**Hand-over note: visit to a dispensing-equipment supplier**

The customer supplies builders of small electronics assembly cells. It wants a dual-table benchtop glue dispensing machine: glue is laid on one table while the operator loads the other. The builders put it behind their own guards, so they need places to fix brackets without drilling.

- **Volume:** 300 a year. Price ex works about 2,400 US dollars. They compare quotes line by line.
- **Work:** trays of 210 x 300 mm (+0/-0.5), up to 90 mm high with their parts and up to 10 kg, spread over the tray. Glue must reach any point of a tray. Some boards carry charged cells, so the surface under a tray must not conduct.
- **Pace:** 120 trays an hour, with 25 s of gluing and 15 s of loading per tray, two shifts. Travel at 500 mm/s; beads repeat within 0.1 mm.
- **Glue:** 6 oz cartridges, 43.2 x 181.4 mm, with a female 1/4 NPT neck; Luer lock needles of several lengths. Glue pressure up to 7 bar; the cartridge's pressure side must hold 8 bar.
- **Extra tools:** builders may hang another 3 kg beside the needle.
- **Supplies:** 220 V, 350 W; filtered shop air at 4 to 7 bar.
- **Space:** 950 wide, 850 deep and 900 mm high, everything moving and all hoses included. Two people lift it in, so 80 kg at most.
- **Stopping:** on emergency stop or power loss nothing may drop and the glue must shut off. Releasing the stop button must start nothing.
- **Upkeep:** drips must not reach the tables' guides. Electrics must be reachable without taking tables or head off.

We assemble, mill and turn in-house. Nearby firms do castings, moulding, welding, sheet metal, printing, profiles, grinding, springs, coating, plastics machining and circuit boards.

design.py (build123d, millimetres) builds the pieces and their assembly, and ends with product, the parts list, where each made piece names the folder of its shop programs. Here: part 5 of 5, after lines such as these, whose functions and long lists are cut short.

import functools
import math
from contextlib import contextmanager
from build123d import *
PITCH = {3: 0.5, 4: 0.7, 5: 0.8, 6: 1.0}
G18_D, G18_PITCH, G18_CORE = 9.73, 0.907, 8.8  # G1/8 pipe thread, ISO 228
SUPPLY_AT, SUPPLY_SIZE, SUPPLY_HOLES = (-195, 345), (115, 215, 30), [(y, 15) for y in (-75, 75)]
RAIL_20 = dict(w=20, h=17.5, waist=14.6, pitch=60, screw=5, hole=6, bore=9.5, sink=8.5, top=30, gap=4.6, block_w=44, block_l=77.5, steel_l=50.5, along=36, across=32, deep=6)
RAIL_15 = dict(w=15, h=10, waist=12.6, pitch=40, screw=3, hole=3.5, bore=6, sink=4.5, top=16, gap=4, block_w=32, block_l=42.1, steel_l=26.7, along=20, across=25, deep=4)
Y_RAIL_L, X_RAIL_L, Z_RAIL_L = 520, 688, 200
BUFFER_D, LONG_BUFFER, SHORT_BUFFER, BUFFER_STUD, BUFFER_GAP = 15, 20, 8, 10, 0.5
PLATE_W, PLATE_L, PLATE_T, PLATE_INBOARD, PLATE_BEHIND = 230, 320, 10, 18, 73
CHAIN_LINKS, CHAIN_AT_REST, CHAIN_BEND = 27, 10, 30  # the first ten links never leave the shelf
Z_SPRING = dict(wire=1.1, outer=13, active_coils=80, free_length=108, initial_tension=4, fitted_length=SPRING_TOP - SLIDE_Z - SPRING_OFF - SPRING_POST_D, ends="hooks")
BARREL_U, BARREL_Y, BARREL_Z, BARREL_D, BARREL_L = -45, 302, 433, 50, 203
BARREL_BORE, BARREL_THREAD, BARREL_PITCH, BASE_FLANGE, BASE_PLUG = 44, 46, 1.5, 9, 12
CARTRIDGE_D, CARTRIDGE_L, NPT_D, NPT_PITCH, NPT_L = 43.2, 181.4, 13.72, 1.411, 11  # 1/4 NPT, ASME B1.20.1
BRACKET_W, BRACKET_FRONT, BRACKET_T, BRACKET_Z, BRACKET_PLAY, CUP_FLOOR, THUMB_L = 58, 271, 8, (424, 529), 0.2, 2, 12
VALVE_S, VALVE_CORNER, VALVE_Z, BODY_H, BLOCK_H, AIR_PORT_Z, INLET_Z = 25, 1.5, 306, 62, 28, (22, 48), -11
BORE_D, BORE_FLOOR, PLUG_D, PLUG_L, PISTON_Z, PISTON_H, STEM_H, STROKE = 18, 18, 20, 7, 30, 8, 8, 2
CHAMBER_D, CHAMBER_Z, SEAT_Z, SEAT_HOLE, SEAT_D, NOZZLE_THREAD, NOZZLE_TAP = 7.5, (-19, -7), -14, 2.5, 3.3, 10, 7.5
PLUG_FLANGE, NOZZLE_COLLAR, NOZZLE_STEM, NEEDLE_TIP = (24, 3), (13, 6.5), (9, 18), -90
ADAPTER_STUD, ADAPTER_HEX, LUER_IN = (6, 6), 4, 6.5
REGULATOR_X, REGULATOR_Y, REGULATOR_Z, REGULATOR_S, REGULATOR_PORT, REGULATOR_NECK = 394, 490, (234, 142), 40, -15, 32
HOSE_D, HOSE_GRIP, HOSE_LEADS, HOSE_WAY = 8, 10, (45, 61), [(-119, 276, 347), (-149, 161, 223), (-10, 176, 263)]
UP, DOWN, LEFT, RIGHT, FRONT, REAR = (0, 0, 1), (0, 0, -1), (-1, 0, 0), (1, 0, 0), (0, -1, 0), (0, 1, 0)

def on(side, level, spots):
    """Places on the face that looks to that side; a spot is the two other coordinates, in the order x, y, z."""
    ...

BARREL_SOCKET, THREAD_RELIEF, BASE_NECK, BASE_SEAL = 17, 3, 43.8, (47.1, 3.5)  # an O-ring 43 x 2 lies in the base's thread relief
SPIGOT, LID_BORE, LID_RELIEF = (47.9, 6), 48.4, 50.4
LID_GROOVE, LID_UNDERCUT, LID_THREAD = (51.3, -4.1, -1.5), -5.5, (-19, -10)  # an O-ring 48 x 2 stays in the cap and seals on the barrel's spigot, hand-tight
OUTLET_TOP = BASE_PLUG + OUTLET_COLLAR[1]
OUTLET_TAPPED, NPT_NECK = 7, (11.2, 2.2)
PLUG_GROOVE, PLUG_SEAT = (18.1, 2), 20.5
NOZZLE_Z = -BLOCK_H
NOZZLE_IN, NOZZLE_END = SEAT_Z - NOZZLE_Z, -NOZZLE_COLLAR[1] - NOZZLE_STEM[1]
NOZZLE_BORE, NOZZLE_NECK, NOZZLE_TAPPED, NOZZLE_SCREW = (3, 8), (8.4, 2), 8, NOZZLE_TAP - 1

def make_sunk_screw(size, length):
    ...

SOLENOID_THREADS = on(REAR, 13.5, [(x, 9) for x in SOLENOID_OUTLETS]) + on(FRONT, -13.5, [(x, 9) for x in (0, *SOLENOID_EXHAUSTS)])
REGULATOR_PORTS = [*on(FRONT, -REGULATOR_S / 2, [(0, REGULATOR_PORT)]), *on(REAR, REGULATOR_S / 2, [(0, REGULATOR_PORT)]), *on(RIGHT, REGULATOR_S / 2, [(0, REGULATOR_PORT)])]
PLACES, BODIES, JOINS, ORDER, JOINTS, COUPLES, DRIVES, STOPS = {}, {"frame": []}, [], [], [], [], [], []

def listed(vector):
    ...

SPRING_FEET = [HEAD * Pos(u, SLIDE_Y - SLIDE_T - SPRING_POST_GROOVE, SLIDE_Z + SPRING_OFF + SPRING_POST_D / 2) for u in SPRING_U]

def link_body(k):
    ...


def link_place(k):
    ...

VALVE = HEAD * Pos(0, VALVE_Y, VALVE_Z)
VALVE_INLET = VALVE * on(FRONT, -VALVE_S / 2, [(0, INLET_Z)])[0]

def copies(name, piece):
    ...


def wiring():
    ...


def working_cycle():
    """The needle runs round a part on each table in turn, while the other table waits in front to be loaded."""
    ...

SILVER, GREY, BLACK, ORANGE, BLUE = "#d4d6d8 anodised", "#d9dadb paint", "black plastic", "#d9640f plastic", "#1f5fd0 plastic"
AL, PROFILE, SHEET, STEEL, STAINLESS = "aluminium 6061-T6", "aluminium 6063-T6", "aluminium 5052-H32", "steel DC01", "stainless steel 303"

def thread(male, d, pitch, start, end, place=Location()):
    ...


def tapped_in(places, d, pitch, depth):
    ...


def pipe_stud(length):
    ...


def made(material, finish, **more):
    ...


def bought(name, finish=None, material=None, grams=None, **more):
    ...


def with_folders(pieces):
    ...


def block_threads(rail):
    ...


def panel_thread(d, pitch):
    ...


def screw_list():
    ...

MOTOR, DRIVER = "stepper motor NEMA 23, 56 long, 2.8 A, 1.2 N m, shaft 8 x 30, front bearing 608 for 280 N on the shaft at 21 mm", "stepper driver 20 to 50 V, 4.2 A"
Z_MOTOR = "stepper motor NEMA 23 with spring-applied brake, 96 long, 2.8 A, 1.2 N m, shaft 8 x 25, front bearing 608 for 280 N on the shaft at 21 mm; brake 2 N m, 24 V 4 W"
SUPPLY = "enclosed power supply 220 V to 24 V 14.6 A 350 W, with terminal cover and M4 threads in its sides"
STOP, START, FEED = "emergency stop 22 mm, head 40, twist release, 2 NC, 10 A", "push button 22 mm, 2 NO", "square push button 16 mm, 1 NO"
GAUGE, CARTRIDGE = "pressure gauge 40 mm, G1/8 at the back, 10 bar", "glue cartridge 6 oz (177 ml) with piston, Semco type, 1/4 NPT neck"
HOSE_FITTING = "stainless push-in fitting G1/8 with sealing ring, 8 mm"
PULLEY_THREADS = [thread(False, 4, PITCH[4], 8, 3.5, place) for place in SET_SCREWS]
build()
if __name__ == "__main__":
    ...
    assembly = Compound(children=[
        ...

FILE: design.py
        *copies("Sunk screw M3x8", make_sunk_screw(3, 8)),  # Sunk screw M3x8
        *copies("Sunk screw M3x12", make_sunk_screw(3, 12)),  # Sunk screw M3x12
        *copies("Sunk screw M3x16", make_sunk_screw(3, 16)),  # Sunk screw M3x16
        *copies("Sunk screw M3x25", make_sunk_screw(3, 25)),  # Sunk screw M3x25
        *copies("Sunk screw M3x30", make_sunk_screw(3, 30)),  # Sunk screw M3x30
        *copies("Sunk screw M4x16", make_sunk_screw(4, 16)),  # Sunk screw M4x16
        *copies("Sunk screw M5x16", make_sunk_screw(5, 16)),  # Sunk screw M5x16
        *copies("Sunk screw M6x20", make_sunk_screw(6, 20)),  # Sunk screw M6x20
    ])

    product = {
        "name": "Dual-table glue dispensing robot",
        "yearly": 300,
        "pieces": with_folders({
            "Left side member": made(PROFILE, SILVER),
            "Right side member": made(PROFILE, SILVER),
            "Deck plank": made(PROFILE, SILVER),
            "Y bed": made(PROFILE, SILVER),
            "Y cover": made(PROFILE, SILVER),
            "Left upright": made(PROFILE, SILVER),
            "Right upright": made(PROFILE, SILVER),
            "Beam": made(PROFILE, SILVER),
            "Front cover": made(PROFILE, SILVER),
            "Z housing": made(PROFILE, SILVER),
            "Z ear": made(PROFILE, SILVER),
            "Cross member": made(AL, "aluminium"),
            "Y end block": made(AL, "aluminium"),
            "X stop": made(AL, "aluminium"),
            "Wide idler fork": made(AL, "aluminium"),
            "Narrow idler fork": made(AL, "aluminium"),
            "Wide idler sleeve": made(STAINLESS, "stainless steel"),
            "Narrow idler sleeve": made(STAINLESS, "stainless steel"),
            "Wide toothed plate": made(AL, "aluminium"),
            "Narrow toothed plate": made(AL, "aluminium"),
            "X belt hanger": made(AL, "aluminium"),
            "Y belt hanger": made(AL, "aluminium"),
            "Z belt hanger": made(AL, "aluminium"),
            "Z slide": made(AL, "aluminium"),
            "Left cheek": made(AL, SILVER),
            "Right cheek": made(AL, SILVER),
            "Saddle": made(AL, SILVER),
            "Top strip": made(AL, SILVER),
            "Left beam cap": made(AL, SILVER),
            "Right beam cap": made(AL, SILVER),
            "X carriage": made(AL, SILVER),
            "Z mount": made(AL, SILVER),
            "Z top cap": made(AL, SILVER),
            "Z bottom cap": made(AL, SILVER),
            "Tool plate": made(AL, SILVER),
            "Barrel bar": made(AL, SILVER),
            "Upper barrel bracket": made(AL, SILVER),
            "Lower barrel bracket": made(AL, SILVER),
            "Valve mount": made(AL, SILVER),
            "Y end plate": made(SHEET, SILVER),
            "Z cover": made(SHEET, SILVER),
            "Belt guard": made(SHEET, SILVER),
            "Console": made(STEEL, GREY),
            "Rear panel": made(STEEL, GREY),
            "Bottom pan": made(STEEL, GREY),
            "Chain shelf": made(STEEL, GREY),
            "Chain bracket": made(STEEL, GREY),
            "Mounting plate": made("galvanised steel DX51D", "zinc steel"),
            "Supply bracket": made("galvanised steel DX51D", "zinc steel"),
            "Home flag": made("galvanised steel DX51D", "zinc steel"),
            "Regulator bracket": made(STEEL, "black paint"),
            "Screen overlay": made("PET", BLUE),
            "Motion board": made("FR4", "green plastic"),
            "Fixture plate": made("phenolic laminate", ORANGE),
            "Corner locator": made("acetal (POM)", "white plastic"),
            "Z spring": made("spring steel", "steel"),
            "Valve spring": made("spring steel", "steel"),
            "Barrel": made(AL, "black anodised", threads=[thread(False, BARREL_THREAD, BARREL_PITCH, BASE_SEAL[1], BASE_PLUG + 1), thread(True, BARREL_D, BARREL_PITCH, BARREL_L - SPIGOT[1], BARREL_L + LID_THREAD[0] - 1)]),
            "Barrel base": made(AL, "black anodised", threads=[thread(True, BARREL_THREAD, BARREL_PITCH, BASE_PLUG, THREAD_RELIEF)]),
            "Barrel cap": made(AL, "black anodised", threads=[thread(False, BARREL_D, BARREL_PITCH, *LID_THREAD)]),
            "Outlet adapter": made(STAINLESS, "stainless steel", threads=[thread(True, NPT_D, NPT_PITCH, OUTLET_TOP + NPT_L, OUTLET_TOP + NPT_NECK[1])]),
            "Valve body": made(AL, "#d9741f anodised", threads=[thread(False, PLUG_D, 1, BODY_H - PLUG_GROOVE[1], BODY_H - PLUG_L - 1.5)]),
            "Fluid block": made(STAINLESS, "stainless steel", threads=[thread(False, NOZZLE_THREAD, 1, -BLOCK_H, NOZZLE_TAP - BLOCK_H)]),
            "Valve cap": made(STAINLESS, "stainless steel", threads=[thread(True, PLUG_D, 1, -PLUG_L, -PLUG_GROOVE[1]), thread(False, 5, PITCH[5], PLUG_FLANGE[1], -PLUG_L)]),
            "Nozzle": made(STAINLESS, "stainless steel", threads=[thread(True, NOZZLE_THREAD, 1, NOZZLE_SCREW, NOZZLE_NECK[1]), thread(False, ADAPTER_STUD[0], 1, NOZZLE_END, NOZZLE_END + NOZZLE_TAPPED)]),
            "Valve piston": made("brass C360", "brass"),
            "Valve rod": made(STAINLESS, "stainless steel"),
            "Guide sleeve": made("phosphor bronze", "bronze"),
            "Y rail": bought(f"profile rail 20 x {Y_RAIL_L}", "steel", "steel"),
            "X rail": bought(f"miniature profile rail 15 x {X_RAIL_L}", "steel", "steel"),
            "Z rail": bought(f"miniature profile rail 15 x {Z_RAIL_L}", "steel", "steel"),
            "Y block": bought("ball guide block 20", "steel", "steel", 300, threads=block_threads(RAIL_20)),
            "Head block": bought("miniature ball guide block 15", "steel", "steel", 59, threads=block_threads(RAIL_15)),
            "Deck seal": bought("self-adhesive closed-cell NBR sponge tape 5 x 4, by the metre", "black rubber", "foam"),
            "Long buffer": bought("polyurethane stop buffer 15 x 20, 80 Shore A, M4 stud", "black rubber", "TPU", 7, threads=[thread(True, 4, PITCH[4], 0, -BUFFER_STUD)]),
            "Short buffer": bought("polyurethane stop buffer 15 x 8, 80 Shore A, M4 stud", "black rubber", "TPU", 5, threads=[thread(True, 4, PITCH[4], 0, -BUFFER_STUD)]),
            "Grommet 12": bought("grommet for a 12 mm hole", BLACK, "TPE"),
            "Grommet 22": bought("grommet for a 22 mm hole", BLACK, "TPE"),
            "Serrated washer": bought("serrated lock washer DIN 6798 A 4.3", "zinc steel", "spring steel"),
            "Washer M4": bought("ISO7089 M4"),
            "Foot": bought("rubber foot 38 x 20 with steel washer", "black rubber", "rubber"),
            "Motor flange": bought(MOTOR, "aluminium", "aluminium", 40),
            "Motor stator": bought(MOTOR, "black paint", "steel", 370),
            "Motor end": bought(MOTOR, "aluminium", "aluminium", 70),
            "Motor rotor": bought(MOTOR, "steel", "steel", 240),
            "Z motor flange": bought(Z_MOTOR, "aluminium", "aluminium", 40),
            "Z motor stator": bought(Z_MOTOR, "black paint", "steel", 370),
            "Z motor end": bought(Z_MOTOR, "aluminium", "aluminium", 70),
            "Z motor brake": bought(Z_MOTOR, "black paint", "steel", 380),
            "Z motor rotor": bought(Z_MOTOR, "steel", "steel", 240),
            "Wide pulley": bought("timing pulley HTD 3M, 20 teeth, 15 mm belt, bore 8", "aluminium", "aluminium", threads=PULLEY_THREADS),
            "Wide idler": bought("toothed idler HTD 3M, 20 teeth, 15 mm belt", "aluminium", "aluminium"),
            "Narrow pulley": bought("timing pulley HTD 3M, 20 teeth, 10 mm belt, bore 8", "aluminium", "aluminium", threads=PULLEY_THREADS),
            "Narrow idler": bought("toothed idler HTD 3M, 20 teeth, 10 mm belt", "aluminium", "aluminium"),
            "Dowel 4x10": bought("ISO2338 4x10"),
            "Dowel 6x20": bought("ISO2338 6x20"),
            "Dowel 6x16": bought("ISO2338 6x16"),
            "Hole plug": bought("press-in plastic plug 7.5 x 2", BLACK, "HDPE"),
            "Bearing outer ring": bought("BEARING 695"),
            "Bearing inner ring": bought("BEARING 695"),
            "X belt": bought("timing belt HTD 3M, 15 wide, by the metre", "black rubber", "rubber", flexible=True),
            "Y belt": bought("timing belt HTD 3M, 15 wide, by the metre", "black rubber", "rubber", flexible=True),
            "Z belt": bought("timing belt HTD 3M, 10 wide, by the metre", "black rubber", "rubber", flexible=True),
            "Home switch": bought("slotted optical switch 5 to 24 V, NPN", BLACK, "PC", 4),
            "Spring post": bought("spring anchor post M4", "steel", "steel", threads=[thread(True, 4, PITCH[4], 0, -5.5)]),
            "Chain link": bought("drag chain 15 x 30, link", BLACK, "PA6-GF30"),
            "Chain anchor": bought("drag chain 15 x 30, end bracket with pins", BLACK, "PA6-GF30"),
            "Chain head": bought("drag chain 15 x 30, end bracket with bores", BLACK, "PA6-GF30"),
            "Power supply": bought(SUPPLY, "aluminium", "aluminium", 760, threads=tapped_in(on(LEFT, -SUPPLY_SIZE[0] / 2, SUPPLY_HOLES), 4, PITCH[4], 5)),
            "Terminal cover": bought(SUPPLY, "clear", "PC", 5),
            "Stepper driver": bought(DRIVER, "black paint", "aluminium", 260),
            "Driver plugs": bought(DRIVER, "green plastic", "PA6", 20),
            "Relay": bought("mini contactor relay, 3 NO poles 20 A with a pole link, 1 NC mirror contact, coil 24 V 3 W with diode", BLACK, "PBT-GF30", 220),
            "Terminal strip": bought("barrier terminal strip, 6 ways, 25 A, with bridges", BLACK, "PA6", 45),
            "Fuse strip": bought("fuse strip for 5 x 20 with bridges, 2 x T1.6 A and 4 x T5 A", BLACK, "PA6", 70),
            "Mains inlet": bought("IEC C14 inlet 250 V with switch and T4 A fuse", BLACK, "PA6", 30),
            "Fan": bought("fan 60 x 15, 24 V 1.5 W", BLACK, "PBT-GF30", 35),
            "Earth tag": bought("ring terminal M4", "brass", "copper"),
            "USB socket": bought("panel USB socket 22 mm", BLACK, "PA6", 20, threads=panel_thread(22, 1.5)),
            "Touch screen": bought("serial touch screen 5.6 inch, 5 V 2.5 W", "#2a2f3d plastic", "ABS", 260),
            "Stop button": bought(STOP, "chrome", "PA6", 45, threads=panel_thread(22, 1.5)),
            "Stop head": bought(STOP, "#d8323a plastic", "PC", 10),
            "Start button": bought(START, "chrome", "PA6", 35, threads=panel_thread(22, 1.5)),
            "Start head": bought(START, "#12806a plastic", "PC", 4),
            "Feed button": bought(FEED, BLACK, "PA6", 8, threads=panel_thread(16, 1)),
            "Feed head": bought(FEED, "#14a040 plastic", "PC", 1),
            "Panel nut M22": bought("panel nut M22 x 1.5", BLACK, "PA6", threads=[thread(False, 22, 1.5, 0, 6)]),
            "Panel nut M16": bought("panel nut M16 x 1", BLACK, "PA6", threads=[thread(False, 16, 1, 0, 6)]),
            "Solenoid valve": bought("5/2 solenoid valve G1/8, 24 V 2.5 W", "aluminium", "aluminium", 120, threads=tapped_in(SOLENOID_THREADS, G18_D, G18_PITCH, 8)),
            "Silencer": bought("sintered silencer G1/8", "brass", "brass", threads=pipe_stud(5.5)),
            "Regulator": bought("air regulator G1/8, 0.5 to 8.5 bar", BLACK, "aluminium", 190, threads=[thread(True, REGULATOR_NECK, 1.5, 13, 0), *tapped_in(REGULATOR_PORTS, G18_D, G18_PITCH, 9)]),
            "Regulator nut": bought("regulator ring nut M32 x 1.5", "#c8202c plastic", "PA6", threads=[thread(False, REGULATOR_NECK, 1.5, 0, 8)]),
            "Gauge": bought(GAUGE, "black paint", "steel", 55, threads=pipe_stud(8)),
            "Gauge dial": bought(GAUGE, "white paint", "aluminium", 4),
            "Elbow 4": bought("push-in swivel elbow G1/8, 4 mm", BLACK, "PBT-GF30", threads=pipe_stud(5.5)),
            "Elbow 4 ring": bought("push-in swivel elbow G1/8, 4 mm", BLUE, "acetal (POM)"),
            "Straight 6": bought("push-in fitting G1/8, 6 mm", "brass", "brass", threads=pipe_stud(5.5)),
            "Straight 6 ring": bought("push-in fitting G1/8, 6 mm", BLUE, "acetal (POM)"),
            "Elbow 6": bought("push-in swivel elbow G1/8, 6 mm", BLACK, "PBT-GF30", threads=pipe_stud(5.5)),
            "Elbow 6 ring": bought("push-in swivel elbow G1/8, 6 mm", BLUE, "acetal (POM)"),
            "Tee 6": bought("push-in swivel tee G1/8, 6 mm", BLACK, "PBT-GF30", threads=pipe_stud(5.5)),
            "Tee 6 ring": bought("push-in swivel tee G1/8, 6 mm", BLUE, "acetal (POM)"),
            "Valve elbow": bought("push-in swivel elbow M5, 4 mm", BLACK, "PBT-GF30", threads=[thread(True, 5, PITCH[5], 0, -3)]),
            "Valve elbow ring": bought("push-in swivel elbow M5, 4 mm", BLUE, "acetal (POM)"),
            "Union": bought("push-in union, 6 mm", BLACK, "PBT-GF30"),
            "Union ring": bought("push-in union, 6 mm", BLUE, "acetal (POM)"),
            "Hand valve": bought("push-in venting hand valve 3/2, 6 mm", BLACK, "PBT-GF30"),
            "Hand valve ring": bought("push-in venting hand valve 3/2, 6 mm", BLUE, "acetal (POM)"),
            "Cap tube": bought("polyurethane tube 6 x 4", "clear", "TPU", tube=6),
            "Glue hose": bought("glue hose 8 x 5", "white plastic", "PTFE", tube=HOSE_D, flexible=True),
            "Hose fitting": bought(HOSE_FITTING, "stainless steel", "stainless steel 316", threads=pipe_stud(6)),
            "Hose fitting ring": bought(HOSE_FITTING, BLACK, "acetal (POM)"),
            "Relief valve": bought("relief valve M5, 8 bar, with pull ring", "nickel", "brass", threads=[thread(True, 5, PITCH[5], 0, -4)]),
            "Cartridge": bought(CARTRIDGE, "white plastic", "HDPE", threads=[thread(False, NPT_D, NPT_PITCH, 0, 12)]),
            "Cartridge piston": bought(CARTRIDGE, "white plastic", "HDPE"),
            "Needle": bought("dispensing needle 18 G with Luer lock hub", "stainless steel", "stainless steel 304"),
            "Luer adapter": bought("Luer lock adapter M6 with sealing ring", "stainless steel", "stainless steel 316", threads=[thread(True, ADAPTER_STUD[0], 1, 0, ADAPTER_STUD[1])]),
            "Thumb screw": bought(f"knurled thumb screw M4 x {THUMB_L}", "stainless steel", "stainless steel 303", threads=[thread(True, 4, PITCH[4], 0, -THUMB_L)]),
            "Rod seal": bought("ORING 4x2", material="rubber FKM"),
            "Nozzle seal": bought("ORING 5x1.5", material="rubber FKM"),
            "Outlet seal": bought("ORING 14.5x2", material="rubber NBR"),
            "Base seal": bought("ORING 43x2", material="rubber NBR"),
            "Barrel cap seal": bought("ORING 48x2", material="rubber NBR"),
            "Piston seal": bought("ORING 14x2", material="rubber NBR"),
            "Cap seal": bought("ORING 18x1.5", material="rubber NBR"),
            "Standoff M4x8": bought("STANDOFF M4x8"),
            "Standoff M3x8": bought("STANDOFF M3x8"),
            "Stud M3x8": bought("STUD M3x8"),
            "Stud M4x12": bought("STUD M4x12"),
            "Clinch nut M3": bought("CLINCH M3"),
            "Clinch nut M4": bought("CLINCH M4"),
            "Nut M3": bought("ISO4032 M3"),
            "Nut M4": bought("ISO4032 M4"),
            "Sealing nut M5": bought("sealing lock nut M5 with polyamide ring", "zinc steel", "steel", threads=[thread(False, 5, PITCH[5], 0, 4)]),
            "Set screw M4x5": bought("ISO4026 M4x5"),
            **screw_list(),
        }),
        "bodies": BODIES,
        "joins": JOINS,
        "joints": JOINTS,
        "stops": STOPS,
        "couples": COUPLES,
        "loops": [{"between": [link_body(CHAIN_LINKS - 1), "head"], "at": listed(link_place(CHAIN_LINKS).position), "axis": list(REAR)}],
        "springs": [
            *[{"copy": f"Z spring-{k + 1}", "from": ["slide", listed(foot.position)], "to": ["head", listed((foot * Pos(0, 0, Z_SPRING["fitted_length"])).position)]} for k, foot in enumerate(SPRING_FEET)],
            {"copy": "Valve spring-1", "from": ["needle rod", listed((VALVE * Pos(0, 0, PISTON_Z + PISTON_H)).position)], "to": ["slide", listed((VALVE * Pos(0, 0, BODY_H - PLUG_L)).position)]},
        ],
        "drives": DRIVES,
        "tools": [{"on": "Needle-1", "at": listed((VALVE * Pos(0, 0, NEEDLE_TIP)).position), "payload_kg": 3},
                  *[{"on": f"Fixture plate-{k + 1}", "at": listed((place * Pos(0, 0, PLATE_T)).position), "payload_kg": 10} for k, place in enumerate(PLACES["Fixture plate"])]],
        "carries": [{"on": [f"Fixture plate-{k}"], "newtons": 100} for k in (1, 2)],

        # Rails
        #   220 V, 1.6 A: inlet with switch and T4 A fuse to the supply, 1 mm2; earth from the inlet to the stud on the rear panel, and on to the frame and to the supply, whose case earths plate and pan; the paint is masked round the stud.
        #   24 V, 14.6 A: from the supply to the relay's poles and the fuse strip, 2.5 mm2; over a T1.6 A fuse each to the motion board and the stop loop, 0.5 mm2.
        #   24 V switched, 8 A peak: over two 20 A poles of the relay in series and a T5 A fuse each to the four drivers, 0.75 mm2; back over the terminal strip.
        #   24 V held, 0.4 A: behind the stop button, for the relay's coil and, through the board's supply socket, the solenoid and the Z brake, 0.5 mm2.
        #   5 V, 1 A and 3.3 V, 0.2 A: made on the motion board, for screen, driver inputs and controller.
        # Loads and inputs
        #   X, Y1, Y2 and Z motors, 2.8 A a phase: a 4.2 A driver each, 4 x 0.5 mm2; step, direction and enable from the board's drive sockets. No encoders.
        #   Z brake, 24 V 0.17 A: a transistor on the board, fed from the held rail, 2 x 0.25 mm2; it is opened only while the drivers are enabled.
        #   X and Z cables rise in the right upright; those of the Z motor, its brake and the Z switch run on through the drag chain.
        #   Four home switches, 24 V 15 mA, three buttons and the relay's mirror contact: the board's optocouplers, 7 mA each. Touch screen, 5 V 0.5 A: its serial port. USB socket: its USB port.
        #   Stop button: one contact breaks the held rail, so that the drivers lose power, the brake closes and air shuts the glue valve, whatever the board does; the other is a board input.
        #   Start button: one contact pulls the relay in, which then holds itself, so releasing the stop button starts nothing; the other is a board input.
        #   After a stop the board enables the drivers only if the mirror contact has closed, which shows that no pole has welded.
        #   Solenoid, 24 V 0.1 A: a transistor on the board, fed from the held rail. Fan, 24 V 0.06 A: the board's fan socket.
        "cables": wiring(),
        "order": ORDER,
        "show": working_cycle(),
        "spec": {"grams": 65000, "volts": 220, "watts": 350, "loads": [{"in": "Barrel-1", "bar": 8}, {"in": "Valve body-1", "bar": 7}],
                 "flows": [{"of": "glue", "bar": 7, "in": listed((VALVE_INLET * Pos(0, 0, 5)).position), "out": listed((VALVE * Pos(0, 0, NOZZLE_Z + NOZZLE_END - ADAPTER_HEX)).position),
                            "open": {"valve": STROKE}, "shut": {"valve": 0}, "bore": 0.8}]},
    }
